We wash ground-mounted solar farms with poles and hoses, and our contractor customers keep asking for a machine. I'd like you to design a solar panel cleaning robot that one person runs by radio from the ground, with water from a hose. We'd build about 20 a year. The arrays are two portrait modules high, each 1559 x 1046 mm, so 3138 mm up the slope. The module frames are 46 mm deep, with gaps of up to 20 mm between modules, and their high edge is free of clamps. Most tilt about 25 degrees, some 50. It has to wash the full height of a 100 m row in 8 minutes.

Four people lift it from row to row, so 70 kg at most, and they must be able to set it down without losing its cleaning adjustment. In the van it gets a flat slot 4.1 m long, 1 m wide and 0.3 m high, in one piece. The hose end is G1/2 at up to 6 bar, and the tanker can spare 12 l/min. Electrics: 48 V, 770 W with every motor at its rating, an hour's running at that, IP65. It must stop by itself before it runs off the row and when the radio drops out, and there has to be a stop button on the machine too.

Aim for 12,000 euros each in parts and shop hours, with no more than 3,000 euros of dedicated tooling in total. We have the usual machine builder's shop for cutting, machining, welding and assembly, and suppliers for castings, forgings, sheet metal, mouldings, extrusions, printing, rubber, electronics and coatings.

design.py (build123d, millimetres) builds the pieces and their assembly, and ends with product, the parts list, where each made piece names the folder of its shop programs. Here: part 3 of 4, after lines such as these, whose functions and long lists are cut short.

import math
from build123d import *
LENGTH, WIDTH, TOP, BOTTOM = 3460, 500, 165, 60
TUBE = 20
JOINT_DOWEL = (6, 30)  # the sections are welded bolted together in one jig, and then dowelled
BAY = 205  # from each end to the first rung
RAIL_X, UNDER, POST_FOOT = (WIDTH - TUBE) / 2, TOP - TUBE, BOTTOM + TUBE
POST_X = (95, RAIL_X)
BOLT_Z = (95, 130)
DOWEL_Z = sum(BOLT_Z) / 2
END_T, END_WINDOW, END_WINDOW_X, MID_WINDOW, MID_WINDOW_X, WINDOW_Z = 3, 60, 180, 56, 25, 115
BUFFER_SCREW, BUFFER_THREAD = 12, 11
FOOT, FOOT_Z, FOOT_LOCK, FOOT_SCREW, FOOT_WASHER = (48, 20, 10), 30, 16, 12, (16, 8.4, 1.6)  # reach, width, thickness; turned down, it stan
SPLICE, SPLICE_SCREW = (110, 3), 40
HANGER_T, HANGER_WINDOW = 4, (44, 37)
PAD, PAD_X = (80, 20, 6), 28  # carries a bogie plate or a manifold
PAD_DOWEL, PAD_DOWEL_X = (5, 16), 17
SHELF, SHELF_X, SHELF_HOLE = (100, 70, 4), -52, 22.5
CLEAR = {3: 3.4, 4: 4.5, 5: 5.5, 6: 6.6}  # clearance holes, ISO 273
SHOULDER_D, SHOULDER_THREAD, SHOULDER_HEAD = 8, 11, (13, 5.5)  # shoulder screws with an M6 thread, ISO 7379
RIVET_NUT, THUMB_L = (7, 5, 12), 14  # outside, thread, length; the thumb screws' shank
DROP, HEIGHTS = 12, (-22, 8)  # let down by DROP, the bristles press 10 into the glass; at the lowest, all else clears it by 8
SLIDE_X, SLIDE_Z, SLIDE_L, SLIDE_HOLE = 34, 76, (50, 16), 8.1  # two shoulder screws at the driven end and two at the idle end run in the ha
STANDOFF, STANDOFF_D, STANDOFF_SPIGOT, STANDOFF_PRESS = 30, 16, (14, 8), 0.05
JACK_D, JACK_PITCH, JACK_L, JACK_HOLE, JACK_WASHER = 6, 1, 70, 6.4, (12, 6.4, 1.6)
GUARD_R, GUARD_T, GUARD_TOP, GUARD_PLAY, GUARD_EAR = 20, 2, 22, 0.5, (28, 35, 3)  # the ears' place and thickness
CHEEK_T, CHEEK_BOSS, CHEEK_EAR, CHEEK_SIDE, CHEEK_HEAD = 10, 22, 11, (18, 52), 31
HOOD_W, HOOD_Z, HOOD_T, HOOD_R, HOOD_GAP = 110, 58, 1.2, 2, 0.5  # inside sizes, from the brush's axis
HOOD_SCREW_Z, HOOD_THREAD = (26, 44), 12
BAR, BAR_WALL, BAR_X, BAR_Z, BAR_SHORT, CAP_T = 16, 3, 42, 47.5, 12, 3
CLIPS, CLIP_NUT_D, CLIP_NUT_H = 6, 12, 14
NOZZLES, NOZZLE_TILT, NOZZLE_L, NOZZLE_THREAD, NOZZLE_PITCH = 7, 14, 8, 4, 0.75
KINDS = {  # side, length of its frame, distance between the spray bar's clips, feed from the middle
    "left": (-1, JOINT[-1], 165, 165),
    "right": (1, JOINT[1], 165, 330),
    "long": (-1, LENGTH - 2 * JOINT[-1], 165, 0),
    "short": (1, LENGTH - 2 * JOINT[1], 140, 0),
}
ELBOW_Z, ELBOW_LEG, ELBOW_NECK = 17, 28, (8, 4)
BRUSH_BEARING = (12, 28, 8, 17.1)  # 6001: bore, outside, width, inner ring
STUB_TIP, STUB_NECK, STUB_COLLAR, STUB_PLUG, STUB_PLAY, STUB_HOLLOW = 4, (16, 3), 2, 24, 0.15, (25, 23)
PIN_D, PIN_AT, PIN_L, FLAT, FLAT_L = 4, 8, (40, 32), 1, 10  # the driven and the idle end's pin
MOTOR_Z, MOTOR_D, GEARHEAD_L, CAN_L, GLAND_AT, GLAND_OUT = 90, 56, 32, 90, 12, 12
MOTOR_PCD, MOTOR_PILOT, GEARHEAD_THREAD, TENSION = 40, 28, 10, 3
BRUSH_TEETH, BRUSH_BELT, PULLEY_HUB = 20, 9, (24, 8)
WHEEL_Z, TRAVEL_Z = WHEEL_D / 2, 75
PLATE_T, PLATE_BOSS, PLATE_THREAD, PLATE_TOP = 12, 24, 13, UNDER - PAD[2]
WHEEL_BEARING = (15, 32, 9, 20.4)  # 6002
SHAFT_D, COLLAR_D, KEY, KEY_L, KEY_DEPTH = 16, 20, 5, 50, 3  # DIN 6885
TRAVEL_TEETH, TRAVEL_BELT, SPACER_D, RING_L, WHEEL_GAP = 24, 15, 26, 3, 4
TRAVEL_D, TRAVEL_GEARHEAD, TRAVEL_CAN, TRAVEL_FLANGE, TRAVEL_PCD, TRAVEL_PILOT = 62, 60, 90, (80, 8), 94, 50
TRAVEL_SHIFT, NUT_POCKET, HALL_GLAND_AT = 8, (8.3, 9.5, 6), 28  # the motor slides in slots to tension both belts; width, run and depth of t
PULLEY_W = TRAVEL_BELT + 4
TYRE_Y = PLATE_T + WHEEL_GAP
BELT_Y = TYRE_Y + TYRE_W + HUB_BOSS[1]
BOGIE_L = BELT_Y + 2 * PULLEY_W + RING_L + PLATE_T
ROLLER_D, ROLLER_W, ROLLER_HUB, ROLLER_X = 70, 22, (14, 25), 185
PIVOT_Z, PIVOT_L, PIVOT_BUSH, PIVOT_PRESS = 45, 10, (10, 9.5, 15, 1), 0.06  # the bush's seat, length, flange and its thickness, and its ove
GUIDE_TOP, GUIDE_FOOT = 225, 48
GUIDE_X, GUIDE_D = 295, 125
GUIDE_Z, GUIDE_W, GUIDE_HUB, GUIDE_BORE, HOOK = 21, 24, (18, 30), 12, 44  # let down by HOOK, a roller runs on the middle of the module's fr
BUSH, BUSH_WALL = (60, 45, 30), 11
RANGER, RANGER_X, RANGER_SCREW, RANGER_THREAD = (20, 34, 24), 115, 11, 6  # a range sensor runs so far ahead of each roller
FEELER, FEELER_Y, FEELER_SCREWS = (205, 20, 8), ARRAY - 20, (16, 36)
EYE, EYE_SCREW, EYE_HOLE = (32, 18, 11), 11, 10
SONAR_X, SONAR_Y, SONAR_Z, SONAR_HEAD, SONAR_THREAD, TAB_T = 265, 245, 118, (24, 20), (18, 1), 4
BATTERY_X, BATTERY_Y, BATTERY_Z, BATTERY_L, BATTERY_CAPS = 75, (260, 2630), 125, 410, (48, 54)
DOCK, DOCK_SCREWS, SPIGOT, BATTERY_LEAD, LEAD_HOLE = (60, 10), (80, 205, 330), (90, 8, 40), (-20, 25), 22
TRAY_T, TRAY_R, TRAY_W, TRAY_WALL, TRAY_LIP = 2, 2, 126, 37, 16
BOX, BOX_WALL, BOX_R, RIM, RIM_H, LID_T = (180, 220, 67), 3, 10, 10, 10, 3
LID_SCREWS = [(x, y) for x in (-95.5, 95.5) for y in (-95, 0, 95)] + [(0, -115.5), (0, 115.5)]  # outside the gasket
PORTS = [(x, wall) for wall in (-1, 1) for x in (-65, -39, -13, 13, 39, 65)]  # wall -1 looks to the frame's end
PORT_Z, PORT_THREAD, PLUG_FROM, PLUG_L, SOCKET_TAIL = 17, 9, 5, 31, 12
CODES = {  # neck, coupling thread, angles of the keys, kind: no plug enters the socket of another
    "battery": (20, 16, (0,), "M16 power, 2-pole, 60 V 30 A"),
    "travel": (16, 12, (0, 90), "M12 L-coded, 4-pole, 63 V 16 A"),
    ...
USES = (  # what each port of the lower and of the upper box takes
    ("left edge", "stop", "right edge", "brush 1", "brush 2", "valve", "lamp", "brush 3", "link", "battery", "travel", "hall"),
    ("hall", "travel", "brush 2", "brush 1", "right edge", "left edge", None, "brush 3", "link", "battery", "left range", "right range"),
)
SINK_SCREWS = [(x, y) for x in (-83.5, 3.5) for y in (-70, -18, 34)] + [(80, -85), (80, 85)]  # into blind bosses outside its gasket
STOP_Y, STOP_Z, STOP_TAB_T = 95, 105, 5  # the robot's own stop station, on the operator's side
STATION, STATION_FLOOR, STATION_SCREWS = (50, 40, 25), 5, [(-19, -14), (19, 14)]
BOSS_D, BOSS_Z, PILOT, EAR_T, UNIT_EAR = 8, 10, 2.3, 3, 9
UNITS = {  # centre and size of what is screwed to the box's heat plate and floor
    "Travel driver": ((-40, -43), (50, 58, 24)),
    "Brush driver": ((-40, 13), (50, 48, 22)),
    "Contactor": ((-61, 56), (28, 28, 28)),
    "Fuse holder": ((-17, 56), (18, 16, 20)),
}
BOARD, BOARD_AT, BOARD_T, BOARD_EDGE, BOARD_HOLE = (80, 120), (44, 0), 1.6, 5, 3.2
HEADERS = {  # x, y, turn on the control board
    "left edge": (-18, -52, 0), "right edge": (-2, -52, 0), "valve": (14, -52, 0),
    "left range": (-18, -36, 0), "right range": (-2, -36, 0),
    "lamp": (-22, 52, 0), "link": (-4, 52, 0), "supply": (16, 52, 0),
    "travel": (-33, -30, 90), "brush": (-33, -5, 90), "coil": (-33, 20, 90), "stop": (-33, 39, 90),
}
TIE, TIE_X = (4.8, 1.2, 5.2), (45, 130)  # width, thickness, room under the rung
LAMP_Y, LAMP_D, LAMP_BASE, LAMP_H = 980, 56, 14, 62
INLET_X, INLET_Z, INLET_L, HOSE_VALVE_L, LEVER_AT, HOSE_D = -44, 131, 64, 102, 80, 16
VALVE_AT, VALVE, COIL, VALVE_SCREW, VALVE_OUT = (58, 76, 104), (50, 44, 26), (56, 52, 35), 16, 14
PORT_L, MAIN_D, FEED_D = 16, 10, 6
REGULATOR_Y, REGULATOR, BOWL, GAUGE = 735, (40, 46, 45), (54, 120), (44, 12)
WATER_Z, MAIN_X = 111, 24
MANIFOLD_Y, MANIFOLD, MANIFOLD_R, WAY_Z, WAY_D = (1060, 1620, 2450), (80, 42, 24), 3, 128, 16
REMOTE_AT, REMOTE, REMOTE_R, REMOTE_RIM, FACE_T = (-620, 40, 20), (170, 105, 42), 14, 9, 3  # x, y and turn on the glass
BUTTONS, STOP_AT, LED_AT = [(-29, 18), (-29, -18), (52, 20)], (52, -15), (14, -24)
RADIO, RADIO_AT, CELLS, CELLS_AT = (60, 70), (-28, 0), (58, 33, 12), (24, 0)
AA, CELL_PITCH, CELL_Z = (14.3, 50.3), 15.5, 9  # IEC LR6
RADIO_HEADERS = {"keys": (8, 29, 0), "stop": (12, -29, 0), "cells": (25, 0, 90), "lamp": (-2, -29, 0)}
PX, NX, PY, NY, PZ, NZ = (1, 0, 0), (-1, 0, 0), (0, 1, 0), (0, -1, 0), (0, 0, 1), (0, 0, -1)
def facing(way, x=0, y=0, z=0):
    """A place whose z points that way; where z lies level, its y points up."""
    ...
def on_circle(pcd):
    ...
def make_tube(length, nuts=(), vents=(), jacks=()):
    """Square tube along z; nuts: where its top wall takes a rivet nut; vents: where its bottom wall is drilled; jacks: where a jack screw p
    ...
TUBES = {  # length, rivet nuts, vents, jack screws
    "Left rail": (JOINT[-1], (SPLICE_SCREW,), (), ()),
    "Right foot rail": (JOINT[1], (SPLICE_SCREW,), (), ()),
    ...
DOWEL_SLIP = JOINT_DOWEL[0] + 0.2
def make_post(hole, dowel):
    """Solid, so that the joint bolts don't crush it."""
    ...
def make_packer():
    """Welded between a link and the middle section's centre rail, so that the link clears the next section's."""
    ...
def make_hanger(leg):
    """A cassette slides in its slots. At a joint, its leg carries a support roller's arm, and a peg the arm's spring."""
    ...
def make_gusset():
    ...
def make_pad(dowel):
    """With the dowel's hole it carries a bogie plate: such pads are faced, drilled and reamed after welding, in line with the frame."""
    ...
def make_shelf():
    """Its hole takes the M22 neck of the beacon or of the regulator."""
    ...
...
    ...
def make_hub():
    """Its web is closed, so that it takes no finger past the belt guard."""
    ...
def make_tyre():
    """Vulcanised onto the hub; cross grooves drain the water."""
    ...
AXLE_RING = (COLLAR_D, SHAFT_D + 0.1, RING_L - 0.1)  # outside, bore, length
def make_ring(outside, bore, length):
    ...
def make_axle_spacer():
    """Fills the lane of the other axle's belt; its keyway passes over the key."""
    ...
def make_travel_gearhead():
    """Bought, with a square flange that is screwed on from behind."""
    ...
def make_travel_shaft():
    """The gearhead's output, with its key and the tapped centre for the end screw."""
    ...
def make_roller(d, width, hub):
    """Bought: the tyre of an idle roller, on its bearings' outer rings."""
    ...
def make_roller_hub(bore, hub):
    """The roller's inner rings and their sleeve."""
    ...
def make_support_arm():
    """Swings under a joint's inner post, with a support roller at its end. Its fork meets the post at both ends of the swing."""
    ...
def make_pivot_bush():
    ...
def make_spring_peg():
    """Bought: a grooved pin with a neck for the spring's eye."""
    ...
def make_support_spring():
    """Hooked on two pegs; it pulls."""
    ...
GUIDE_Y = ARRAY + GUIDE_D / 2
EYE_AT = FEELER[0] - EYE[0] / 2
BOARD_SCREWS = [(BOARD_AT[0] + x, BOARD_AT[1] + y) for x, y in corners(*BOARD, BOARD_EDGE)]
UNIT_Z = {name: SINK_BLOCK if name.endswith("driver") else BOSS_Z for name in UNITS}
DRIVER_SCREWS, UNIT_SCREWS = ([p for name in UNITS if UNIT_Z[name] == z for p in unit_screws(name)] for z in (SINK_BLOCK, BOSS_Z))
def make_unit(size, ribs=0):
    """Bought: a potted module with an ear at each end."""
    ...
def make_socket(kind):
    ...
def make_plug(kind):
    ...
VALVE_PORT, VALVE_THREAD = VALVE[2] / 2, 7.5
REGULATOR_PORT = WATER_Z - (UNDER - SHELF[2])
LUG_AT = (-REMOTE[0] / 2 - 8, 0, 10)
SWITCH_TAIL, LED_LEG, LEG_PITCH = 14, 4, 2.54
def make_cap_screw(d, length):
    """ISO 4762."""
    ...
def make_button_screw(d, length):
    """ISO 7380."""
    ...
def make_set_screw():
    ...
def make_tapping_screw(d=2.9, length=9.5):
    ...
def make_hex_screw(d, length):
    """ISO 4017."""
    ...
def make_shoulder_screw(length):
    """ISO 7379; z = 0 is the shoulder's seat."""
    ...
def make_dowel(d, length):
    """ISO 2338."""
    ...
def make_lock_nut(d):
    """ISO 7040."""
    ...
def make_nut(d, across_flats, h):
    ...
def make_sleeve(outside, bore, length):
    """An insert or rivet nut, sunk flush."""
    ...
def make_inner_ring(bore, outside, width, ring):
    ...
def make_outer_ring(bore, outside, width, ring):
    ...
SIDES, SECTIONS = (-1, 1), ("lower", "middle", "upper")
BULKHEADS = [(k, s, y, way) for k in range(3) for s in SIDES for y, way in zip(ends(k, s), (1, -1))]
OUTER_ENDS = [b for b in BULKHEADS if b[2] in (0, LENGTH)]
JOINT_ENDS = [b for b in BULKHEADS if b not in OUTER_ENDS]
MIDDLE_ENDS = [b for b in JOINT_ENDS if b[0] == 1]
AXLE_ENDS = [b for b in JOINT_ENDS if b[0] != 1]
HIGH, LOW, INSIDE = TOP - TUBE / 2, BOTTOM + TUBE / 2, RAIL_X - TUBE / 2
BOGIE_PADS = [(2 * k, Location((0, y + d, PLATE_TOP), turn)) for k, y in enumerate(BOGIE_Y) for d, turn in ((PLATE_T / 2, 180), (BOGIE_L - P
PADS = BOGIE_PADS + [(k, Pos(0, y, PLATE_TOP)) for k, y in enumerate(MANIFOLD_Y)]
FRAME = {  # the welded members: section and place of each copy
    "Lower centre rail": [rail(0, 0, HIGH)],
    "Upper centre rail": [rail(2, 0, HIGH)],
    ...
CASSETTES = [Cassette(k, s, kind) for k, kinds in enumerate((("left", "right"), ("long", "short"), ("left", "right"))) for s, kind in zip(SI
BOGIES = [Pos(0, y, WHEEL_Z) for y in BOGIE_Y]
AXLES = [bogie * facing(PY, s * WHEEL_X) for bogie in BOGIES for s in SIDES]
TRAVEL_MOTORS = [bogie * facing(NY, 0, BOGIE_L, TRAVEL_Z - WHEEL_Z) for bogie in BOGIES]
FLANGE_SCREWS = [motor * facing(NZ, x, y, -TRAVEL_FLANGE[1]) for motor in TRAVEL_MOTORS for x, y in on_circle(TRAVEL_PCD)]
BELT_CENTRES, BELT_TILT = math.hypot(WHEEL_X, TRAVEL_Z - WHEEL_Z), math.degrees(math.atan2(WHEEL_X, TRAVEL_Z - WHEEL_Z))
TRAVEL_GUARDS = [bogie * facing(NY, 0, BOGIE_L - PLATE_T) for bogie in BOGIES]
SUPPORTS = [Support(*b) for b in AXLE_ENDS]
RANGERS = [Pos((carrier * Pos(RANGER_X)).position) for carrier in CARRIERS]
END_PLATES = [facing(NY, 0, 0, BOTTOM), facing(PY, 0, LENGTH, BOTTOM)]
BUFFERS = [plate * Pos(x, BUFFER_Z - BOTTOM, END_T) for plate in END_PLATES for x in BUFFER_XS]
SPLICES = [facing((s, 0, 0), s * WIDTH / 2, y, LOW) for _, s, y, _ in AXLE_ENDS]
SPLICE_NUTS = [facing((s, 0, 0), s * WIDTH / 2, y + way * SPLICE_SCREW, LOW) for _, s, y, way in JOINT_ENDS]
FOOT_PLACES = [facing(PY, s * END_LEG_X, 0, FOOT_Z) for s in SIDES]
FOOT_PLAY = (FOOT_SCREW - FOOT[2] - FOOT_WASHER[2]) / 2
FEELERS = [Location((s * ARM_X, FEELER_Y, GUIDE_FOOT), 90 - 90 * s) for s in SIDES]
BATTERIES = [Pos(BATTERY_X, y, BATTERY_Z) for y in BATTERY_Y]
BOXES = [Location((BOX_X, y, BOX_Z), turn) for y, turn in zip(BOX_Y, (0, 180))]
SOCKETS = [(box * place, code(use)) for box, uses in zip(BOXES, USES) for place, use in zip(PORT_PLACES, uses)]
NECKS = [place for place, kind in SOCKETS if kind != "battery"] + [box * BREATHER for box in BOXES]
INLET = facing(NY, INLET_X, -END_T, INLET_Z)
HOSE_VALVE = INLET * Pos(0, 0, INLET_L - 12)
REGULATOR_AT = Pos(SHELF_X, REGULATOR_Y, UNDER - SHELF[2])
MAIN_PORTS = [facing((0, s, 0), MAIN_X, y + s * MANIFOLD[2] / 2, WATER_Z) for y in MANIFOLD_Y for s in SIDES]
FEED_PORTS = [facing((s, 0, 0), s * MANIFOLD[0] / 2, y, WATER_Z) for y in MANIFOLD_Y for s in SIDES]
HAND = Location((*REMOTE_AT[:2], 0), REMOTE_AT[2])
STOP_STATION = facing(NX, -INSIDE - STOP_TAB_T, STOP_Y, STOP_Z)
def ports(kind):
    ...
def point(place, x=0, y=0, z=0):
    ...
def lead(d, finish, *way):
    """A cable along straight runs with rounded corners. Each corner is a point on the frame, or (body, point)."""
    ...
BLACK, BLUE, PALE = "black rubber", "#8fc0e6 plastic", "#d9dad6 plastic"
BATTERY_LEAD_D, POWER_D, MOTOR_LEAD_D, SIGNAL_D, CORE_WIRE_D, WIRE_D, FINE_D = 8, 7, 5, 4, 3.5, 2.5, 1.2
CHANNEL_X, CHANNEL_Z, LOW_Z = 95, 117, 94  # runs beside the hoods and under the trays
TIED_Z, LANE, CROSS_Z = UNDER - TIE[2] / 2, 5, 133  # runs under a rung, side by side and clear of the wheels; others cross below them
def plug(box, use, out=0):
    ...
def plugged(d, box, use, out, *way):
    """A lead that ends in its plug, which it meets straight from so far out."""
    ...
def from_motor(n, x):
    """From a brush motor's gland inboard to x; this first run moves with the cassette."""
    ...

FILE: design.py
def feed_tube(n):
    c, y = CASSETTES[n], MANIFOLD_Y[n // 2]
    elbow, x = point(c.elbow, ELBOW_LEG, 0, ELBOW_Z), c.side * CHANNEL_X
    return lead(FEED_D, BLUE, point(FEED_PORTS[n], z=PORT_L), (x, y, WATER_Z), (x, elbow[1], CHANNEL_Z), (f"{c.name} cassette", (c.side * (TRAY_W + TUBE), *elbow[1:])), (f"{c.name} cassette", elbow))


def tied(y, *xs):
    return [(x, y, TIED_Z) for x in xs]


def end_cables(n):
    """What both boxes have toward the frame's end: two brush motors and two edge sensors."""
    rung, inward = (BAY, LENGTH - BAY)[n], 1 - 2 * n
    x, lane = lambda use: plug(n, use)[0], rung + inward * n * LANE
    if n == 0:
        left, right = ([(s * (SONAR_X - SONAR_HEAD[0] / 2), SONAR_Y, SONAR_Z + TAB_T + 12)] for s in SIDES)
        right.append((205, *right[0][1:]))
    else:
        eyes = [point(arm, EYE_AT - EYE[0] / 2, 0, FEELER[2] + 7) for arm in FEELERS]
        left, right = ([eye, (s * 295, *eye[1:]), (s * 270, FEELER_Y, CROSS_Z + 4), (s * 177, FEELER_Y, CROSS_Z + 4)] for s, eye in zip(SIDES, eyes))
    return [
        plugged(MOTOR_LEAD_D, n, "brush 1", 15, *from_motor(4 * n, -105), (-105, rung, CROSS_Z - 2)),
        plugged(MOTOR_LEAD_D, n, "brush 2", 15, *from_motor(4 * n + 1, 120), (95, lane, CROSS_Z), *tied(lane, 65, -30), (x("brush 2"), lane, TIED_Z - 2)),
        plugged(SIGNAL_D, n, "left edge", 26, *left),
        plugged(SIGNAL_D, n, "right edge", 15, *right, *tied(lane - inward * LANE, 185, x("right edge"))),
    ]


def range_cable(n):
    """From a range sensor, in a span that swings as far up as down with its rod, and along the left rail to the upper box's inner wall."""
    side, use, rod, y = SIDES[n], ("left range", "right range")[n], RODS[n], GUIDE_Y + BUSH[1]
    x, _, z = start = point(RANGERS[n], 0, RANGER[1] / 2, -RANGER[2] / 2)
    lane, out, rung = -INSIDE + 3 + n * LANE, 30 - 2 * n * LANE, LENGTH - BAY + LANE
    over_arm, beside = GUIDE_FOOT + LANE, side * (WIDTH / 2 + LANE)
    bow = [(rod, start), (rod, (x, y, z)), (rod, (x, y, over_arm + HOOK / 2)), (beside, y, over_arm), (beside, y, TIED_Z - 2)]
    across = [(215, y, TIED_Z - 2), *tied(rung, 215, lane)] if side > 0 else [(lane, y, TIED_Z - 2)]
    return plugged(SIGNAL_D, 1, use, out, *bow, *across, (lane, plug(1, use, out)[1], TIED_Z))

def outer_cables():
    power, hall = ([point(motor, -TRAVEL_D / 2 - GLAND_OUT, 0, at - TRAVEL_GEARHEAD - TRAVEL_CAN) for motor in TRAVEL_MOTORS] for at in (GLAND_AT, HALL_GLAND_AT))
    battery = [[point(b, *BATTERY_LEAD), point(b, *BATTERY_LEAD, LOW_Z - BATTERY_Z)] for b in BATTERIES]
    coil, lamp = (VALVE_AT[0] + VALVE_OUT, VALVE_AT[1] + COIL[1] / 2, UNDER + 5), (SHELF_X - LAMP_D / 2, LAMP_Y, UNDER + LAMP_BASE / 2)
    stop, x, below = point(STOP_STATION, -STATION[0] / 2 - GLAND_OUT, 0, STATION[2] / 2), lambda n, use: plug(n, use)[0], lambda use, out, z: (*plug(0, use, out)[:2], z)
    return [
        *end_cables(0), *end_cables(1), range_cable(0), range_cable(1),
        plugged(BATTERY_LEAD_D, 0, "battery", 45, *battery[0], (battery[0][0][0], *below("battery", 45, LOW_Z)[1:]), below("battery", 45, LOW_Z)),
        plugged(BATTERY_LEAD_D, 1, "battery", 25, *battery[1], (-20, *battery[1][1][1:]), (-70, battery[1][1][1], WAY_Z), (x(1, "battery"), battery[1][1][1], WAY_Z)),
        plugged(POWER_D, 0, "travel", 26, power[0], (x(0, "travel"), *power[0][1:]), below("travel", 26, TRAVEL_Z)),
        plugged(POWER_D, 1, "travel", 170, power[1], (x(1, "travel"), *power[1][1:])),
        plugged(MOTOR_LEAD_D, 0, "hall", 20, hall[0], (-60, *hall[0][1:]), (-60, hall[0][1] + 30, LOW_Z + 6), below("hall", 20, LOW_Z + 6)),
        plugged(MOTOR_LEAD_D, 1, "hall", 170, hall[1], (-60, *hall[1][1:])),
        plugged(MOTOR_LEAD_D, 0, "brush 3", 60, *from_motor(2, -78), (-78, 2080, CROSS_Z), (-78, 1060, CROSS_Z), (x(0, "brush 3"), 950, CROSS_Z + 5)),
        plugged(MOTOR_LEAD_D, 1, "brush 3", 40, *from_motor(3, 62), (62, 2510, CROSS_Z)),
        plugged(SIGNAL_D, 0, "valve", 8, coil, (coil[0], 130, 140), (85, 160, CROSS_Z), (85, BAY + LANE, CROSS_Z - 5), *tied(BAY + LANE, 60, -29), (x(0, "valve") - 3, BAY + LANE, TIED_Z - 3)),
        plugged(SIGNAL_D, 0, "lamp", 40, lamp, (x(0, "lamp"), *lamp[1:]), (x(0, "lamp"), LAMP_Y - 45, CROSS_Z + 5)),
        plugged(SIGNAL_D, 0, "stop", 15, stop, (stop[0], 150, STOP_Z), (stop[0], 170, CROSS_Z + 4), (-218, 175, CROSS_Z + 4), (-218, BAY, CROSS_Z + 3), (x(0, "stop"), BAY, CROSS_Z + 3)),
        plugged(MOTOR_LEAD_D, 1, "link", 60, plug(0, "link"), plug(0, "link", 90), (0, 690, WAY_Z), (0, MANIFOLD_Y[2] + 50, WAY_Z)),
    ]


def water_tubes():
    valve_in, valve_out = point(Pos(*VALVE_AT), -VALVE[0] / 2 - PORT_L, 0, VALVE_PORT), point(Pos(*VALVE_AT), VALVE_OUT, VALVE[1] / 2 + PORT_L, VALVE_PORT)
    filter_in, filter_out = (point(REGULATOR_AT, 0, y, REGULATOR_PORT) for y in (-REGULATOR[1] / 2 - PORT_L, REGULATOR[1] / 2 + BOWL[1] + PORT_L))
    main = [point(port, z=PORT_L) for port in MAIN_PORTS]
    return [
        lead(HOSE_D, "#2f3fa8 plastic", point(HOSE_VALVE, z=HOSE_VALVE_L), point(HOSE_VALVE, z=HOSE_VALVE_L + 45), (-75, -335, HOSE_D / 2), (-45, -500, HOSE_D / 2)),
        lead(MAIN_D, BLUE, point(INLET, z=-24), (INLET_X, *valve_in[1:]), valve_in),
        lead(MAIN_D, BLUE, valve_out, (valve_out[0], 230, valve_out[2]), (valve_out[0], 300, WATER_Z), (valve_out[0], 440, WATER_Z), (SHELF_X, 620, WATER_Z), filter_in),
        lead(MAIN_D, BLUE, filter_out, (SHELF_X, filter_out[1] + 35, WATER_Z), (MAIN_X, main[0][1] - 35, WATER_Z), main[0]),
        lead(MAIN_D, PALE, main[1], main[2]),
        lead(MAIN_D, PALE, main[3], main[4]),
        *[feed_tube(n) for n in range(len(CASSETTES))],
    ]


WIRING = {  # where a socket's cores end, unless on the header of its name
    "battery": ("Fuse holder", 0.4), "travel": ("Travel driver", -2), "hall": ("Travel driver", -1),
    "brush 1": ("Brush driver", -1.5), "brush 2": ("Brush driver", -0.5), "brush 3": ("Brush driver", 0.5),
}
LIVE, RETURN, SHEATH = "red plastic", "black plastic", "grey plastic"
JUMPERS = {  # the cores that carry the motors' current are 2.5 mm2
    (LIVE, CORE_WIRE_D): [(("Fuse holder", -0.4), ("Contactor", 0)), (("Contactor", -1), ("Travel driver", 0)), (("Contactor", -0.5), ("Brush driver", -2.2))],
    (RETURN, CORE_WIRE_D): [(("Travel driver", 1), ("Brush driver", 1.7))],
    (LIVE, WIRE_D): [(("Fuse holder", 0), "supply")],
    (RETURN, WIRE_D): [(("Brush driver", 2.2), "supply")],
    (SHEATH, WIRE_D): [("coil", ("Contactor", 1)), ("travel", ("Travel driver", 2)), ("brush", ("Brush driver", 1.1))],
}


def terminal(name):
    """A header on the board, or (unit, place in its row of terminals)."""
    if name in HEADERS:
        return BOARD_AT[0] + HEADERS[name][0], BOARD_AT[1] + HEADERS[name][1], BOSS_Z + BOARD_T
    (x, y), size = UNITS[name[0]]
    return x + 10 * name[1], y + size[1] / 3, UNIT_Z[name[0]] + size[2]


def box_wires(n):
    ways = []
    for k, ((x, s), use) in enumerate(zip(PORTS, USES[n])):
        tail, high, name = s * (BOX[1] / 2 - SOCKET_TAIL), 55 + 3 * (k % 4), WIRING.get(use, use)
        if use == "battery":
            cores = [(x - WIRE_D, name, LIVE, CORE_WIRE_D), (x + WIRE_D, ("Travel driver", 0.5), RETURN, CORE_WIRE_D)]
        else:
            cores = [(x, name, SHEATH, CORE_WIRE_D if use == "travel" else WIRE_D)] * bool(use)
        ways += [(d, colour, [(u, tail, PORT_Z), (u, tail - s * 11, PORT_Z), (u, tail - s * 11, high), (*terminal(end)[:2], high), terminal(end)]) for u, end, colour, d in cores]
    for k, ((colour, d), pairs) in enumerate(JUMPERS.items()):
        high = 52 - k
        ways += [(d, colour, [terminal(a), (*terminal(a)[:2], high), (*terminal(b)[:2], high), terminal(b)]) for a, b in pairs]
    return [lead(d, colour, *[point(BOXES[n], *p) for p in way]) for d, colour, way in ways]


def remote_wires():
    """Two cores to each key, the stop button, the lamp and the cells."""
    tail, run, side = REMOTE[2] - SWITCH_TAIL, 21, CELLS[0] / 2 + UNIT_EAR
    parts = [((*BUTTONS[0], tail), run, [], "keys"), ((*BUTTONS[1], tail), run + 2, [], "keys"), ((*BUTTONS[2], tail), run, [(BUTTONS[2][0], side), (0, side)], "keys"),
             ((*STOP_AT, tail), run, [(STOP_AT[0], -side), (0, -side)], "stop"), ((*LED_AT, REMOTE[2] - FACE_T - 1 - LED_LEG), 29, [], "lamp"),
             ((CELLS_AT[0] - CELL_PITCH / 2, CELLS[0] / 2 - 2, BOSS_Z + CELLS[2]), 32, [], "cells")]
    wires = []
    for start, z, via, name in parts:
        header = [a + b for a, b in zip(RADIO_AT, RADIO_HEADERS[name])]
        way = [start, *[(*p, z) for p in (start[:2], *via, header)], (*header, BOSS_Z + BOARD_T)]
        wires += [lead(FINE_D, colour, *[point(HAND, x + s * LEG_PITCH / 2, y, z) for x, y, z in way]) for s, colour in zip(SIDES, (LIVE, RETURN))]
    x, _, z = LUG_AT
    strap = [(x, -1, z), (x, -30, z), (x - 200, -26, 3), (x - 200, 26, 3), (x, 30, z), (x, 1, z)]
    return wires + [lead(6, "#24408e plastic", *[point(HAND, *p) for p in strap])]


# ================================================================ names of copies, joins and order of assembly
def some(piece, n=0, each=1):
    """The copies of a piece that belong to unit n, which has so many of them."""
    return [f"{piece}-{n * each + k + 1}" for k in range(each)]


def one(piece, n=0):
    return f"{piece}-{n + 1}"


def put(names, way=None, travel=60):
    names = [names] if isinstance(names, str) else list(names)
    return {"put": names, "from": list(way), "travel": travel} if way else {"put": names}


def steer(names, *moves):
    """moves: (way, distance), from its place outward."""
    return {"put": list(names), "path": [[distance * v for v in way] for way, distance in moves]}


def group(name, steps, way=None, travel=200):
    """Builds it aside, then brings it in."""
    return [{"group": name, "steps": steps}, put(f"@{name}", way, travel)]


def members(section, *pieces):
    return [one(piece, k) for piece in pieces for k, (own, _) in enumerate(FRAME[piece]) if own == section]


def fillet_welds(welded):
    """TIG fillets wherever two members of one section meet over a face."""
    boxes = [(one(piece, k), FRAME[piece][k][0], shape.bounding_box()) for piece, shapes in welded.items() for k, shape in enumerate(shapes)]
    shared = lambda a, b: sorted(min(p, q) - max(u, v) for p, q, u, v in zip(a.max, b.max, a.min, b.min))
    return [[a, b, "weld"] for k, (a, i, p) in enumerate(boxes) for b, j, q in boxes[:k] if i == j and shared(p, q)[0] > -0.01 and shared(p, q)[1] > 2.5 and shared(p, q)[2] > 10]


def own(n, piece):
    """Cassette n's copy of a piece that is cut to its length."""
    kind = CASSETTES[n].kind
    return one(f"{kind.capitalize()} {piece}", sum(c.kind == kind for c in CASSETTES[:n]))


def hangers(n):
    """Of cassette n's driven and idle end."""
    c, plain = CASSETTES[n], OUTER_ENDS + MIDDLE_ENDS
    both = [b for b in BULKHEADS if b[:2] == (c.section, c.side)][::c.way]
    return [one("End hanger", plain.index(b)) if b in plain else one("Joint hanger", AXLE_ENDS.index(b)) for b in both]


def jacks(n):
    return [f"{CASSETTES[n].name} {end} jack" for end in ("drive", "idle")]


def cassette_bodies(n):
    name, each = CASSETTES[n].name, lambda **counts: [copy for piece, count in counts.items() for copy in some(piece.replace("_", " "), n, count)]
    return {
        f"{name} cassette": [own(n, "hood"), own(n, "spray bar"), *each(Bar_cap=2, Bar_clip=CLIPS, Clip_nut=CLIPS, Nozzle=NOZZLES, Feed_elbow=1, Drive_cheek=1, Idle_cheek=1, Hood_screw=8, Standoff=2),
                             *each(Belt_guard=1, Guard_screw=2, Long_slide_screw=2, Slide_screw=2, Nut_bar=2, Brush_bearing_outer=2, Brush_gearhead=1, Brush_motor=1, Brush_motor_screw=4, Brush_belt=1)],
        f"{name} brush": [own(n, "core"), own(n, "brush"), one("Brush pulley", 2 * n), one("Set screw", 2 * n), *each(Drive_stub=1, Idle_stub=1, Spring_pin=1, Idle_pin=1, Brush_bearing_inner=2)],
        f"{name} brush motor": [one("Brush motor shaft", n), one("Brush pulley", 2 * n + 1), one("Set screw", 2 * n + 1)],
        **{jack: [one("Jack screw", 2 * n + k), one("Jack nut", 2 * n + k)] for k, jack in enumerate(jacks(n))},
    }


def cassette_joins(n):
    joins = [[cap, own(n, "spray bar"), "weld"] for cap in some("Bar cap", n, 2)] + [[clip, own(n, "spray bar"), "clamp"] for clip in some("Bar clip", n, CLIPS)]
    for k, (stub, pin) in enumerate((("Drive stub", "Spring pin"), ("Idle stub", "Idle pin"))):
        joins += [[one("Brush bearing inner", 2 * n + k), one(stub, n), "press"], [one(pin, n), one(stub, n), "press"], [one(stub, n), own(n, "core"), "glue"]]
    return joins + [[pressed, one("Drive cheek", n), "press"] for pressed in (one("Brush bearing outer", 2 * n), *some("Standoff", n, 2))]


JACK_TURN = -360 / JACK_PITCH  # degrees for a millimetre of lift


def cassette_joints(n):
    c = CASSETTES[n]
    return [
        *[{"name": jack, "type": "hinge", "on": "frame", "moves": jack, "at": point(c.jacks[k], z=HIGH), "axis": PZ, "range": [JACK_TURN * z for z in HEIGHTS[::-1]],
           "holds_by": [one("Wave washer", 2 * n + k), one("Jack nut", 2 * n + k)]} for k, jack in enumerate(jacks(n))],
        {"name": f"{c.name} height", "type": "slide", "on": "frame", "moves": f"{c.name} cassette", "at": point(c.place, z=SLIDE_Z), "axis": PZ, "range": HEIGHTS},
        {"name": f"{c.name} brush", "type": "hinge", "on": f"{c.name} cassette", "moves": f"{c.name} brush", "at": point(c.core), "axis": PY},
        {"name": f"{c.name} brush motor", "type": "hinge", "on": f"{c.name} cassette", "moves": f"{c.name} brush motor", "at": point(c.motor), "axis": PY},
    ]


def cassette_couples(n):
    name, (drive, idle) = CASSETTES[n].name, jacks(n)
    return [
        {"follows": f"{name} brush motor", "drive": f"{name} brush", "between": some("Brush pulley", n, 2)[::-1], "belt": one("Brush belt", n)},
        {"follows": f"{name} height", "drive": drive, "ratio": 1 / JACK_TURN, "between": [one("Nut bar", 2 * n), one("Jack screw", 2 * n)]},
        {"follows": idle, "drive": f"{name} height", "ratio": JACK_TURN, "between": [one("Jack screw", 2 * n + 1), one("Nut bar", 2 * n + 1)]},
    ]


def cassette_steps(n):
    c = CASSETTES[n]
    out, back, screws, clips = (0, -c.way, 0), (0, c.way, 0), some("Hood screw", n, 8), some("Bar clip", n, CLIPS)
    hood = [put(own(n, "spray bar")), put(one("Bar cap", 2 * n), NY), put(one("Bar cap", 2 * n + 1), PY), *[put(clip, PY, c.span) for clip in clips], put(some("Nozzle", n, NOZZLES), spray_way(c.kind)),
            put(own(n, "hood"), PZ), put(some("Clip nut", n, CLIPS), PZ), put(one("Feed elbow", n), PZ)]
    return [
        put(own(n, "core")), put(one("Idle stub", n), back), put(one("Idle pin", n), PZ), put(own(n, "brush"), out, c.span), put(one("Drive stub", n), out), put(one("Spring pin", n), PZ),
        *[put([one("Brush bearing inner", 2 * n + k), one("Brush bearing outer", 2 * n + k)], way) for k, way in enumerate((out, back))],
        *group(f"{c.name} cheek", [put(one("Drive cheek", n)), put(some("Standoff", n, 2), out)], out, 60),
        put(one("Idle cheek", n), back), *group(f"{c.name} hood", hood, PZ, 120), put(screws[:4], NX), put(screws[4:], PX),
        put(one("Brush pulley", 2 * n), out), put(one("Set screw", 2 * n), PZ),
        put([one(piece, n) for piece in ("Brush gearhead", "Brush motor", "Brush motor shaft")], back), put(some("Brush motor screw", n, 4), out),
        put(one("Brush pulley", 2 * n + 1), out), put(one("Set screw", 2 * n + 1), PZ),
        {"put": [one("Brush belt", n)], "in_place": "wound"},  # looped over both pulleys before the second is slid on
        put(one("Belt guard", n), out), put(some("Guard screw", n, 2), out),
    ]


def jack_steps(n):
    return [put(some("Jack washer", n, 2), PZ), put(some("Jack screw", n, 2), PZ, 80), put(some("Wave washer", n, 2), NZ), put(some("Jack nut", n, 2), NZ), put(some("Nut bar", n, 2), NZ)]


def hanging_steps(n):
    """A cassette goes into the finished frame from below, and comes out so for its brush, belt and nozzles: its four screws are turned from inside its own bay."""
    c = CASSETTES[n]
    past_motor = [steer([screw], ((0, c.way, 0), 62), ((s * c.way, 0, 0), 8), (PZ, 100)) for s, screw in zip(SIDES, some("Long slide screw", n, 2))]
    return [*group(f"{c.name} cassette", cassette_steps(n), NZ), *past_motor, steer(some("Slide screw", n, 2), ((0, -c.way, 0), 45), (PZ, 100))]


WHEELS = [f"{end} {side} wheel" for end in ("lower", "upper") for side in ("left", "right")]
TRAVELS = ["lower travel", "upper travel"]
GUIDE_ROLLERS, RODS, LOCKS, FEET, FOOT_LOCKS = ([f"{side} {name}" for side in ("left", "right")] for name in ("guide", "guide rod", "guide lock", "foot", "foot lock"))


def axle_bearing(k, end):
    return [one("Axle bearing inner", 2 * k + end), one("Axle bearing outer", 2 * k + end)]


def axle_steps(k):
    wheel = [put(one("Hub", k)), {"put": [one("Tyre", k)], "in_place": "poured"}]  # vulcanised onto the hub in its mould
    return [put(one("Axle", k)), put(one("Key", k), PZ), *group(f"{WHEELS[k]} hub", wheel, PY, 120), put(axle_bearing(k, 0), NY)]


def belt_steps(k):
    """A belt is hung over its loose pulley, and slid onto the axle's free end with it."""
    pulley = group(f"{WHEELS[k]} pulley", [put(one("Travel pulley", k)), {"put": [one("Travel belt", k)], "in_place": "wound"}], PY, 60)
    spacer = [put(one("Axle spacer", k), PY)]
    return [*(spacer + pulley if k % 2 else pulley + spacer), put(one("Axle ring", k), PY), put(axle_bearing(k, 1), PY)]


def bogie_steps(n):
    """The motor's plain pulley enters both belts' loops as its plate slides onto the bearings; the motor is then raised to tension them."""
    motor = [put(one("Motor plate", n)), put([one(piece, n) for piece in ("Travel gearhead", "Travel motor", "Travel motor shaft")], PY, 80), put(some("Flange nut", n, 4), NY),
             put(some("Flange washer", n, 4), PY, 200), put(some("Travel motor screw", n, 4), PY, 200), put(one("Motor pulley", n), NY), put(one("Shaft washer", n), NY), put(one("Shaft screw", n), NY)]
    return [put(one("Bearing plate", n)), *[step for k in (2 * n, 2 * n + 1) for step in group(WHEELS[k], axle_steps(k), PY, 120)], *belt_steps(2 * n), *belt_steps(2 * n + 1),
            *group(f"{TRAVELS[n]} motor", motor, PY, 80), put(one("Travel guard", n), PZ, 100), put(some("Travel guard screw", n, 2), PY), put(some("Pad dowel", n, 2), PZ)]


def support_steps(k):
    way, name = AXLE_ENDS[k][3], SUPPORTS[k].name
    out, back = (0, -way, 0), (0, way, 0)
    arm = [put(one("Support arm", k)), put(one("Pivot bush", k), back), put(one("Spring peg", 2 * k + 1), out), put([one("Roller hub", k), one("Roller", k)], out), put(one("Roller screw", k), out)]
    return [put([one("Joint dowel", k), one("Spring peg", 2 * k)], out), *group(f"{name} arm", arm, out, 60), put(one("Pivot screw", k), out), put(one("Pivot nut", k), back, 30), put(one("Support spring", k), out)]


def connector(i, part):
    """The copy of a socket or a plug at the ith of all ports."""
    kind = SOCKETS[i][1]
    piece = "Blank" if not kind else part.capitalize() if kind == "travel" else f"{kind.capitalize()} {part}"
    return one(piece, [own for _, own in SOCKETS[:i]].count(kind))


def on_neck(i, part):
    """The copy of a nut or a seal there."""
    large = [kind == "battery" for _, kind in SOCKETS]
    return one(f"Battery socket {part}" if large[i] else f"Socket {part}", large[:i].count(large[i]))


def walls(n):
    """The ports in each end wall of box n, and the way out of it."""
    return [([n * len(PORTS) + k for k, (_, s) in enumerate(PORTS) if s == wall], (0, wall * (1 - 2 * n), 0)) for wall in SIDES]


def box_steps(n):
    back, side, breather = lambda way: [-v for v in way], (NX, PX)[n], len(NECKS) - len(BOXES) + n
    sink = group(f"{SECTIONS[2 * n]} heat plate", [put(one("Heat plate", n)), put(one("Heat block", n), PZ)], NZ, 60)
    steps = [put(one("Box", n)), put(some("Lid insert", n, len(LID_SCREWS)), PZ), put(one("Sink gasket", n), NZ), *sink, put(some("Sink screw", n, len(SINK_SCREWS)), NZ),
             put(one("Socket seal", breather), side), put(one("Breather", n), side), steer([one("Socket nut", breather)], (back(side), 15), (PZ, 80))]
    for row, out in walls(n):
        steps += [put([on_neck(i, "seal") for i in row], out), put([connector(i, "socket") for i in row], out), steer([on_neck(i, "nut") for i in row], (back(out), 15), (PZ, 80))]
    return steps + [put([one(piece, n) for piece in (*UNITS, "Control board")], PZ, 80), put(some("Driver screw", n, len(DRIVER_SCREWS)) + some("Module screw", n, len(UNIT_SCREWS + BOARD_SCREWS)), PZ, 80),
                    put(one("Gasket", n), PZ), put(one("Lid", n), PZ), put(some("Lid screw", n, len(LID_SCREWS)), PZ), put(some("Strap", n, 2), NX, 280), put(some("Ear screw", n, 4), PZ)]


def manifold_steps(n):
    return [put(one("Manifold", n)), put(one("Main fitting", 2 * n), NY), put(one("Main fitting", 2 * n + 1) if n < 2 else "Blanking plug-1", PY),
            put(one("Feed fitting", 2 * n), NX), put(one("Feed fitting", 2 * n + 1), PX)]


def weld_steps(k):
    rails = {one(piece, i): place.position for piece in FRAME if piece.endswith("rail") for i, (own, place) in enumerate(FRAME[piece]) if own == k}
    links = [put(pieces, PZ) for piece in ("Packer", "Link") for pieces in [members(k, piece)] if pieces]
    return [put([r for r, p in rails.items() if abs(p.X) < 1]), *links, put(members(k, "Rung", "End rung", "Step rung"), PZ),
            put([r for r, p in rails.items() if abs(p.X) > 1 and p.Z > UNDER], PZ), put(members(k, "Tapped post", "Plain post", "Strut"), NZ, 80), put(members(k, "End hanger", "Joint hanger"), NZ, 130),
            put([r for r, p in rails.items() if p.Z < UNDER], NZ), put(members(k, "Gusset"), PZ), put(members(k, "Bogie pad", "Pad", "Shelf", "Valve shelf", "Battery tray"), NZ, 120),
            *[put(tab, way) for tab, way in zip(members(k, "Sensor tab", "Stop tab", "Side sheet"), (NX, PX) * 2)]]


def section_steps(k):
    steps, n = group(f"{SECTIONS[k]} frame", weld_steps(k)), k // 2
    pads = [screw for i, (own, _) in enumerate(PADS) if own == k for screw in some("Pad screw", i, 2)]
    steps += [put(one("Splice nut", i), (side, 0, 0)) for i, (own, side, *_) in enumerate(JOINT_ENDS) if own == k]
    steps += [*jack_steps(2 * k), *jack_steps(2 * k + 1), *group(f"{SECTIONS[k]} manifold", manifold_steps(k), NZ)]
    if k == 1:
        return steps + [put(pads, PZ)]
    steps += [*group(f"{SECTIONS[k]} bogie", bogie_steps(n), NZ), put(pads, PZ), *support_steps(2 * n), *support_steps(2 * n + 1),
              put([one(piece, n) for piece in ("Battery dock", "Battery")], PZ, 120), put(some("Dock screw", n, len(DOCK_SCREWS)), NZ, 140), put(one("Grommet", n), NZ, 140),
              put(some("Rivet nut", n, 4), PZ), *group(f"{SECTIONS[k]} box", box_steps(n), PZ, 100), put(some("Thumb screw", n, 4), PZ),
              *[steer([connector(i, "plug") for i in row if SOCKETS[i][1]], (out, 35), (PZ, 120)) for row, out in walls(n)], {"put": some("Cable tie", n, len(TIE_X)), "in_place": "tied"}]
    if k == 0:
        steps += [put(["Solenoid valve-1", "Valve coil-1"], PZ, 80), put(some("Valve screw", 0, 2), NZ, 120), put("Filter regulator-1", NZ, 180), put("Neck nut-1", PZ), put("Gauge-1", PZ),
                  put(["Beacon base-1", "Beacon lens-1"], PZ), put("Neck nut-2", NZ, 150), put(some("Ultrasonic sensor", 0, 2), PZ, 80), put(some("Sensor nut", 0, 2), NZ, 130),
                  put(["Stop station-1", "Station button-1"], NX), put(some("Station screw", 0, 2), NX)]
    return steps


def guide_steps(n):
    carrier = [put(one("Sensor carrier", n)), put(one("Carrier pin", n), PZ), put(one("Range sensor", n), NZ), put(some("Range sensor screw", n, 2), PZ)]
    return [put(one("Guide arm", n)), put(one("Guide post", n), PZ), put(one("Sensor arm", n), PZ), put(some("Sensor arm screw", n, 2), PZ), put(one("Optical sensor", n), PZ), put(some("Sensor screw", n, 2), PZ),
            put(one("Guide bush", n), PZ), put(some("Bush bolt", n, 2), PZ), put(one("Guide rod", n), NZ, 120), put(one("Rod washer", n), PZ), put(one("Rod screw", n), PZ),
            put([one("Plunger", n), one("Plunger pin", n)], (NX, PX)[n]), *group(f"{GUIDE_ROLLERS[n]} sensor", carrier, NZ, 120),
            put([one("Guide roller hub", n), one("Guide roller", n)], NZ), put(one("Guide washer", n), NZ), put(one("Guide screw", n), NZ)]


def joint_steps(way):
    """The inner bolts come down between the rails, the outer ones in from the side."""
    return [steer(some("Joint bolt", 2 * i + k, 2), ((0, way, 0), 45), (out, 150)) for i, (_, side, _, own) in enumerate(MIDDLE_ENDS) if own == way for k, out in enumerate((PZ, (side, 0, 0)))]


def splice_steps():
    plates = [put(one("Splice plate", i), (side, 0, 0)) for i, (_, side, *_) in enumerate(AXLE_ENDS)]
    return plates + [put(one("Splice screw", i), (side, 0, 0)) for i, (_, side, *_) in enumerate(JOINT_ENDS)]


def end_plate_steps(n):
    count = len(BUFFER_XS)
    return [put(one("End plate", n)), put(some("Buffer", n, count), (NY, PY)[n]), put(some("Buffer screw", n, 2 * count), (PY, NY)[n])]


def foot_steps(n):
    return [put(one("Foot", n), PY), put(one("Foot washer", n), PY), put(one("Foot screw", n), PY), put(one("Foot nut", n), NY), put([one("Plunger", n + 2), one("Plunger pin", n + 2)], PY)]


def assembly_order():
    inlet = [*end_plate_steps(0), *foot_steps(0), *foot_steps(1), put("Inlet union-1", NY), put("Inlet nut-1", PY)]
    face = [put("Remote face-1"), put(some("Push button", 0, len(BUTTONS)), PZ), put(["Stop switch-1", "Stop button-1"], PZ),
            put([*some("Button nut", 0, len(BUTTONS)), "Stop nut-1", "LED-1"], NZ)]
    remote = [put("Remote case-1"), put(["Radio board-1", "Cell holder-1"], PZ), put(some("Remote screw", 0, 10)[:6], PZ), put(some("Cell", 0, 2), PZ),
              put("Remote gasket-1", PZ), *group("remote face", face, PZ, 60), put(some("Sealing washer", 0, 4), NZ), put(some("Remote screw", 0, 10)[6:], NZ)]
    plate_screws = some("End plate screw", 0, 12)
    return [*group("lower section", section_steps(0)), *group("middle section", section_steps(1), PY), *joint_steps(1),
            *group("upper section", section_steps(2), PY), *joint_steps(-1), *splice_steps(),
            *group("inlet plate", inlet, NY), put(plate_screws[:8], NY), put(["Hose valve-1", "Valve lever-1"], NY), *group("upper plate", end_plate_steps(1), PY), put(plate_screws[8:], PY),
            *[step for n, way in enumerate((NX, PX)) for step in group(GUIDE_ROLLERS[n], guide_steps(n), way)], put(some("Guide post bolt", 0, 4), PY),
            *[step for n in range(len(CASSETTES)) for step in hanging_steps(n)], *group("remote", remote, PZ)]


def made(material, finish, *names):
    return {name: {"folder": name.lower().replace(" ", "_"), "material": material, "finish": finish} for name in names}


def standard(size, *names, material="stainless steel 304"):
    """A2 stainless. Screws into metal take medium threadlocker, but for the jack screws, which are greased."""
    return {name: {"bought": size, "finish": "stainless steel", "material": material} for name in names}


def bought(what, finish, grams, *threads, material=None):
    """threads: (male, diameter, pitch, from, to); a plain number is a height on the piece's axis."""
    at = lambda p: list(p) if isinstance(p, tuple) else [0, 0, p]
    listed = [{"male": male, "d": d, "pitch": pitch, "from": at(a), "to": at(b)} for male, d, pitch, a, b in threads]
    return {"bought": what, "finish": finish, "grams": grams} | ({"threads": listed} if listed else {}) | ({"material": material} if material else {})


def shoulder_screw(length):
    return bought(f"shoulder screw ISO 7379 {SHOULDER_D}x{length}, M6, A2", "stainless steel", round(7 + 0.4 * length), (True, 6, 1, 0, -SHOULDER_THREAD), material="stainless steel 304")


def connectors(kind):
    (d, thread, _, what), names = CODES[kind], ("Socket", "Plug") if kind == "travel" else (f"{kind.capitalize()} socket", f"{kind.capitalize()} plug")
    return {names[0]: bought(f"panel socket {what}, IP67", "nickel", d, (True, d, 1.5, 0, -PORT_THREAD), (True, thread, 1, PLUG_FROM - 0.5, PLUG_FROM + 8)),
            names[1]: bought(f"moulded plug {what}, IP67", "black plastic", d - 2, (False, thread, 1, 0, 8))}


BRUSH_MOTOR = "geared DC motor 48 V 65 W, planetary 10:1, 300 r/min, IP65"
TRAVEL_MOTOR = "geared brushless motor 48 V 100 W with Hall sensors, planetary 60:1, 50 r/min, IP65"
BATTERY = "lithium-ion battery 48 V 10 Ah with protection board, thermistor, key switch and dock, IP65"
IDLE_ROLLER, GUIDE_ROLLER = (f"polyurethane roller {d} x {w} with two sealed ball bearings" for d, w in ((ROLLER_D, ROLLER_W), (GUIDE_D, GUIDE_W)))
PLUNGER = "spring-loaded index plunger M10x1, pin 5, stroke 5, without rest position, A2"
SOLENOID, BALL_VALVE = "solenoid water valve 48 V 6 W, normally closed, 10 bar, IP65", "ball valve G1/2 with hose tail, 10 bar"
BEACON, STOP = "LED beacon 48 V 2 W, amber, IP65", "emergency stop switch 16 mm, latching, normally closed, 60 V 1 A, IP67"
SEALED_STOP = "emergency stop station in a sealed case with cable gland, latching, normally closed, 60 V 1 A, IP67"
SHEET, BARS, PROFILE, STAINLESS, SPRING_STEEL = "aluminium 5052-H32", "aluminium 6061-T6", "aluminium 6063-T6", "stainless steel 303", "stainless steel 304"

if __name__ == "__main__":
    member = {name: make_tube(*size) for name, size in TUBES.items()} | {
        "Tapped post": make_post(6, JOINT_DOWEL[0]), "Plain post": make_post(CLEAR[6], DOWEL_SLIP), "End hanger": make_hanger(False), "Joint hanger": make_hanger(True),
        "Packer": make_packer(), "Gusset": make_gusset(), "Bogie pad": make_pad(True), "Pad": make_pad(False), "Shelf": make_shelf(), "Valve shelf": make_valve_shelf(),
        "Battery tray": make_battery_tray(), "Sensor tab": make_sensor_tab(), "Side sheet": make_side_sheet(), "Stop tab": make_stop_tab()}
    welded = {name: [place * member[name] for _, place in copies] for name, copies in FRAME.items()}
    hood, bar, core, brush = ({kind: make(kind) for kind in KINDS} for make in (make_hood, make_spray_bar, make_core, make_brush))
    of_kind = {kind: [c for c in CASSETTES if c.kind == kind] for kind in KINDS}
    unit = {name: [box * Pos(*at, UNIT_Z[name]) * shape for box in BOXES] for name, (at, size) in UNITS.items() for shape in [make_unit(size, 5 * name.endswith("driver"))]}
    socket = {kind: [place * shape for place in ports(kind)] for kind in CODES for shape in [make_socket(kind)]}
    mate = {kind: [place * Pos(0, 0, PLUG_FROM) * shape for place in ports(kind)] for kind in CODES for shape in [make_plug(kind)]}
    all_jacks = [jack for c in CASSETTES for jack in c.jacks]

    def copies(shape, places):
        return [place * shape for place in places]

    assembly = Compound(children=[
        *welded["Lower centre rail"],  # Lower centre rail
        *welded["Upper centre rail"],  # Upper centre rail
        *welded["Lower box rail"],  # Lower box rail
        *welded["Upper box rail"],  # Upper box rail
        *welded["Left rail"],  # Left rail
        *welded["Right rail"],  # Right rail
        *welded["Long rail"],  # Long rail
        *welded["Short rail"],  # Short rail
        *welded["Right foot rail"],  # Right foot rail
        *welded["Long foot rail"],  # Long foot rail
        *welded["Short foot rail"],  # Short foot rail
        *welded["Rung"],  # Rung
        *welded["End rung"],  # End rung
        *welded["Step rung"],  # Step rung
        *welded["Link"],  # Link
        *welded["Packer"],  # Packer
        *welded["Strut"],  # Strut
        *welded["Tapped post"],  # Tapped post
        *welded["Plain post"],  # Plain post
        *welded["End hanger"],  # End hanger
        *welded["Joint hanger"],  # Joint hanger
        *welded["Gusset"],  # Gusset
        *welded["Bogie pad"],  # Bogie pad
        *welded["Pad"],  # Pad
        *welded["Shelf"],  # Shelf
        *welded["Valve shelf"],  # Valve shelf
        *welded["Battery tray"],  # Battery tray
        *welded["Sensor tab"],  # Sensor tab
        *welded["Side sheet"],  # Side sheet
        *welded["Stop tab"],  # Stop tab
        *copies(make_dowel(*JOINT_DOWEL), [facing((0, -way, 0), s * RAIL_X, y + way * TUBE, DOWEL_Z) for _, s, y, way in AXLE_ENDS]),  # Joint dowel
        *copies(make_cap_screw(6, 40), [facing((0, way, 0), s * x, y + way * (TUBE + HANGER_T), z) for _, s, y, way in MIDDLE_ENDS for x in POST_X for z in BOLT_Z]),  # Joint bolt
        *copies(make_sleeve(*RIVET_NUT), SPLICE_NUTS),  # Splice nut

        *copies(make_splice_plate(), SPLICES),  # Splice plate
        *copies(make_cap_screw(5, 16), [nut * Pos(0, 0, SPLICE[1]) for nut in SPLICE_NUTS]),  # Splice screw
        *copies(make_end_plate(), END_PLATES),  # End plate
        *copies(make_buffer(), BUFFERS),  # Buffer
        *copies(make_button_screw(4, 12), [buffer * facing(NZ, s * BUFFER_SCREW, 0, -END_T) for buffer in BUFFERS for s in SIDES]),  # Buffer screw
        *copies(make_foot(), [foot * Pos(0, 0, FOOT_PLAY) for foot in FOOT_PLACES]),  # Foot
        *copies(make_ring(*FOOT_WASHER), [foot * Pos(0, 0, FOOT_SCREW - FOOT_WASHER[2]) for foot in FOOT_PLACES]),  # Foot washer
        *copies(make_shoulder_screw(FOOT_SCREW), FOOT_PLACES),  # Foot screw
        *copies(make_lock_nut(6), [foot * facing(NZ, z=-END_T) for foot in FOOT_PLACES]),  # Foot nut
        *copies(make_button_screw(6, 20), [facing((0, -way, 0), s * x, y - way * END_T, z) for k, s, y, way in OUTER_ENDS for x in POST_X[:1 if k else 2] for z in BOLT_Z]),  # End plate screw
        *copies(hood["left"], [c.hood for c in of_kind["left"]]),  # Left hood
        *copies(hood["right"], [c.hood for c in of_kind["right"]]),  # Right hood
        *copies(hood["long"], [c.hood for c in of_kind["long"]]),  # Long hood
        *copies(hood["short"], [c.hood for c in of_kind["short"]]),  # Short hood
        *copies(bar["left"], [c.bar for c in of_kind["left"]]),  # Left spray bar
        *copies(bar["right"], [c.bar for c in of_kind["right"]]),  # Right spray bar
        *copies(bar["long"], [c.bar for c in of_kind["long"]]),  # Long spray bar
        *copies(bar["short"], [c.bar for c in of_kind["short"]]),  # Short spray bar
        *copies(core["left"], [c.core for c in of_kind["left"]]),  # Left core
        *copies(core["right"], [c.core for c in of_kind["right"]]),  # Right core
        *copies(core["long"], [c.core for c in of_kind["long"]]),  # Long core
        *copies(core["short"], [c.core for c in of_kind["short"]]),  # Short core
        *copies(brush["left"], [c.core for c in of_kind["left"]]),  # Left brush
        *copies(brush["right"], [c.core for c in of_kind["right"]]),  # Right brush
        *copies(brush["long"], [c.core for c in of_kind["long"]]),  # Long brush
        *copies(brush["short"], [c.core for c in of_kind["short"]]),  # Short brush
        *copies(make_bar_cap(), [c.bar * facing((0, s, 0), 0, s * bar_length(c.kind) / 2) for c in CASSETTES for s in SIDES]),  # Bar cap
        *copies(make_bar_clip(), [clip for c in CASSETTES for clip in c.clips]),  # Bar clip
        *copies(make_clip_nut(), [clip * Pos(0, 0, HOOD_Z + HOOD_T - BAR_Z) for c in CASSETTES for clip in c.clips]),  # Clip nut
        *copies(make_nozzle(), [c.bar * place for c in CASSETTES for place in nozzle_seats(c.kind)]),  # Nozzle
        *copies(make_feed_elbow(), [c.elbow for c in CASSETTES]),  # Feed elbow
        *copies(make_cheek(True), [c.place * facing(PY, 0, STANDOFF) for c in CASSETTES]),  # Drive cheek
        *copies(make_cheek(False), [c.place * facing(NY, 0, c.span) for c in CASSETTES]),  # Idle cheek
        *copies(make_button_screw(4, 10), [c.hood * facing((s, 0, 0), s * (HOOD_W / 2 + HOOD_T), e * (hood_length(c.kind) - CHEEK_T) / 2, z) for c in CASSETTES for s in SIDES for e in SIDES for z in HOOD_SCREW_Z]),  # Hood screw
        *copies(make_standoff(), [c.guard * Pos(s * SLIDE_X, SLIDE_Z) for c in CASSETTES for s in SIDES]),  # Standoff
        *copies(make_belt_guard(), [c.guard for c in CASSETTES]),  # Belt guard
        *copies(make_button_screw(4, 10), [c.guard * Pos(x, y, GUARD_EAR[2]) for c in CASSETTES for x, y in GUARD_SCREWS]),  # Guard screw
        *copies(make_shoulder_screw(SLIDE_L[0]), [c.nut_bars[0] * facing(NZ, s * SLIDE_X) for c in CASSETTES for s in SIDES]),  # Long slide screw
        *copies(make_shoulder_screw(SLIDE_L[1]), [c.nut_bars[1] * facing(NZ, s * SLIDE_X) for c in CASSETTES for s in SIDES]),  # Slide screw
        *copies(make_nut_bar(), [place for c in CASSETTES for place in c.nut_bars]),  # Nut bar
        *copies(make_ring(*JACK_WASHER), [jack * Pos(0, 0, TOP) for jack in all_jacks]),  # Jack washer
        *copies(make_hex_screw(JACK_D, JACK_L), [jack * Pos(0, 0, TOP + JACK_WASHER[2]) for jack in all_jacks]),  # Jack screw
        *copies(make_ring(*JACK_WASHER[:2], 0.5), [jack * facing(NZ, z=UNDER) for jack in all_jacks]),  # Wave washer
        *copies(make_lock_nut(JACK_D), [jack * facing(NZ, z=UNDER - 0.5) for jack in all_jacks]),  # Jack nut
        *copies(make_stub(True), [c.stubs[0] for c in CASSETTES]),  # Drive stub
        *copies(make_stub(False), [c.stubs[1] for c in CASSETTES]),  # Idle stub
        *copies(make_ring(PIN_D, PIN_D - 1.6, PIN_L[0]), [c.stubs[0] * facing(PY, 0, -PIN_L[0] / 2, -STUB_STEP - PIN_AT) for c in CASSETTES]),  # Spring pin
        *copies(make_ring(PIN_D, PIN_D - 1.6, PIN_L[1]), [c.stubs[1] * facing(PY, 0, -PIN_L[1] / 2, -STUB_STEP - PIN_AT) for c in CASSETTES]),  # Idle pin
        *copies(make_inner_ring(*BRUSH_BEARING), [stub for c in CASSETTES for stub in c.stubs]),  # Brush bearing inner
        *copies(make_outer_ring(*BRUSH_BEARING), [stub for c in CASSETTES for stub in c.stubs]),  # Brush bearing outer
        *copies(make_brush_gearhead(), [c.motor for c in CASSETTES]),  # Brush gearhead
        *copies(make_motor_can(MOTOR_D, GEARHEAD_L, CAN_L, [GLAND_AT]), [c.can for c in CASSETTES]),  # Brush motor
        *copies(make_brush_shaft(), [c.motor for c in CASSETTES]),  # Brush motor shaft
        *copies(make_hex_screw(4, 16), [c.motor * Pos(x, y, CHEEK_T) for c in CASSETTES for x, y in on_circle(MOTOR_PCD)]),  # Brush motor screw
        *copies(make_pulley(BRUSH_TEETH, BRUSH_BELT + 3, False), [c.place * facing(PY, 0, STUB_TIP, z) for c in CASSETTES for z in (0, MOTOR_Z)]),  # Brush pulley
        *copies(make_set_screw(), [c.place * Pos(0, STUB_TIP + SET_SCREW_AT, z + BRUSH_BEARING[0] / 2 - FLAT + 6) for c in CASSETTES for z in (0, MOTOR_Z)]),  # Set screw
        *copies(make_belt(BRUSH_TEETH, MOTOR_Z, BRUSH_BELT), [c.place * facing(PY, 0, STUB_TIP + 1.5) for c in CASSETTES]),  # Brush belt
        *copies(make_bogie_plate(False), [bogie * facing(PY) for bogie in BOGIES]),  # Bearing plate
        *copies(make_bogie_plate(True), [bogie * facing(NY, 0, BOGIE_L) for bogie in BOGIES]),  # Motor plate
        *copies(make_dowel(*PAD_DOWEL), [pad * facing(NZ, PAD_DOWEL_X, 0, PAD[2]) for _, pad in BOGIE_PADS]),  # Pad dowel
        *copies(make_cap_screw(5, 16), [pad * Pos(s * PAD_X, 0, PAD[2]) for _, pad in PADS for s in SIDES]),  # Pad screw
        *copies(make_axle(), AXLES),  # Axle
        *copies(make_key(), [axle * facing(PY, 0, SHAFT_D / 2 - KEY_DEPTH, KEY_Y) for axle in AXLES]),  # Key
        *copies(make_hub(), [axle * Pos(0, 0, TYRE_Y) for axle in AXLES]),  # Hub
        *copies(make_tyre(), [axle * Pos(0, 0, TYRE_Y) for axle in AXLES]),  # Tyre
        *copies(make_pulley(TRAVEL_TEETH, PULLEY_W, True), [axle * Pos(0, 0, BELT_Y + k % 2 * PULLEY_W) for k, axle in enumerate(AXLES)]),  # Travel pulley
        *copies(make_pulley(TRAVEL_TEETH, 2 * PULLEY_W, True, False), [motor * Pos(0, 0, PLATE_T + RING_L) for motor in TRAVEL_MOTORS]),  # Motor pulley
        *copies(make_axle_spacer(), [axle * Pos(0, 0, BELT_Y + (1 - k % 2) * PULLEY_W) for k, axle in enumerate(AXLES)]),  # Axle spacer
        *copies(make_ring(*AXLE_RING), [axle * Pos(0, 0, BELT_Y + 2 * PULLEY_W) for axle in AXLES]),  # Axle ring
        *copies(make_belt(TRAVEL_TEETH, BELT_CENTRES, TRAVEL_BELT), [axle * Location((0, 0, BELT_Y + 2 + k % 2 * PULLEY_W), -SIDES[k % 2] * BELT_TILT) for k, axle in enumerate(AXLES)]),  # Travel belt
        *copies(make_inner_ring(*WHEEL_BEARING), [axle * Pos(0, 0, z) for axle in AXLES for z in (PLATE_T - WHEEL_BEARING[2], BOGIE_L - PLATE_T)]),  # Axle bearing inner
        *copies(make_outer_ring(*WHEEL_BEARING), [axle * Pos(0, 0, z) for axle in AXLES for z in (PLATE_T - WHEEL_BEARING[2], BOGIE_L - PLATE_T)]),  # Axle bearing outer
        *copies(make_travel_gearhead(), TRAVEL_MOTORS),  # Travel gearhead
        *copies(make_motor_can(TRAVEL_D, TRAVEL_GEARHEAD, TRAVEL_CAN, [GLAND_AT, HALL_GLAND_AT]), [motor * Rot(0, 0, 180) for motor in TRAVEL_MOTORS]),  # Travel motor
        *copies(make_travel_shaft(), TRAVEL_MOTORS),  # Travel motor shaft
        *copies(make_ring(10, 5.3, 1), FLANGE_SCREWS),  # Flange washer
        *copies(make_cap_screw(5, 20), [place * Pos(0, 0, 1) for place in FLANGE_SCREWS]),  # Travel motor screw
        *copies(make_nut(5, 8, 4.7), [motor * Location((x, y, PLATE_T - NUT_POCKET[2]), 90) for motor in TRAVEL_MOTORS for x, y in on_circle(TRAVEL_PCD)]),  # Flange nut
        *copies(make_ring(22, 5.3, 2), [motor * Pos(0, 0, BOGIE_L - BELT_Y) for motor in TRAVEL_MOTORS]),  # Shaft washer
        *copies(make_button_screw(5, 12), [motor * Pos(0, 0, BOGIE_L - BELT_Y + 2) for motor in TRAVEL_MOTORS]),  # Shaft screw
        *copies(make_travel_guard(), TRAVEL_GUARDS),  # Travel guard
        *copies(make_tapping_screw(3.5, 19), [guard * facing(NZ, x, y, -PLATE_T) for guard in TRAVEL_GUARDS for x, y in COVER_SCREWS]),  # Travel guard screw
        *copies(make_support_arm(), [s.arm for s in SUPPORTS]),  # Support arm
        *copies(make_pivot_bush(), [s.pivot for s in SUPPORTS]),  # Pivot bush
        *copies(make_shoulder_screw(PIVOT_L), [s.pivot for s in SUPPORTS]),  # Pivot screw
        *copies(make_lock_nut(6), [s.pivot * facing(NZ, z=-HANGER_T) for s in SUPPORTS]),  # Pivot nut
        *copies(make_spring_peg(), [peg for s in SUPPORTS for peg in s.pegs]),  # Spring peg
        *copies(make_support_spring(), [s.spring for s in SUPPORTS]),  # Support spring
        *copies(make_shoulder_screw(ROLLER_HUB[1]), [s.axle for s in SUPPORTS]),  # Roller screw
        *copies(make_roller_hub(SHOULDER_D, ROLLER_HUB), [s.roller for s in SUPPORTS]),  # Roller hub
        *copies(make_roller(ROLLER_D, ROLLER_W, ROLLER_HUB), [s.roller for s in SUPPORTS]),  # Roller
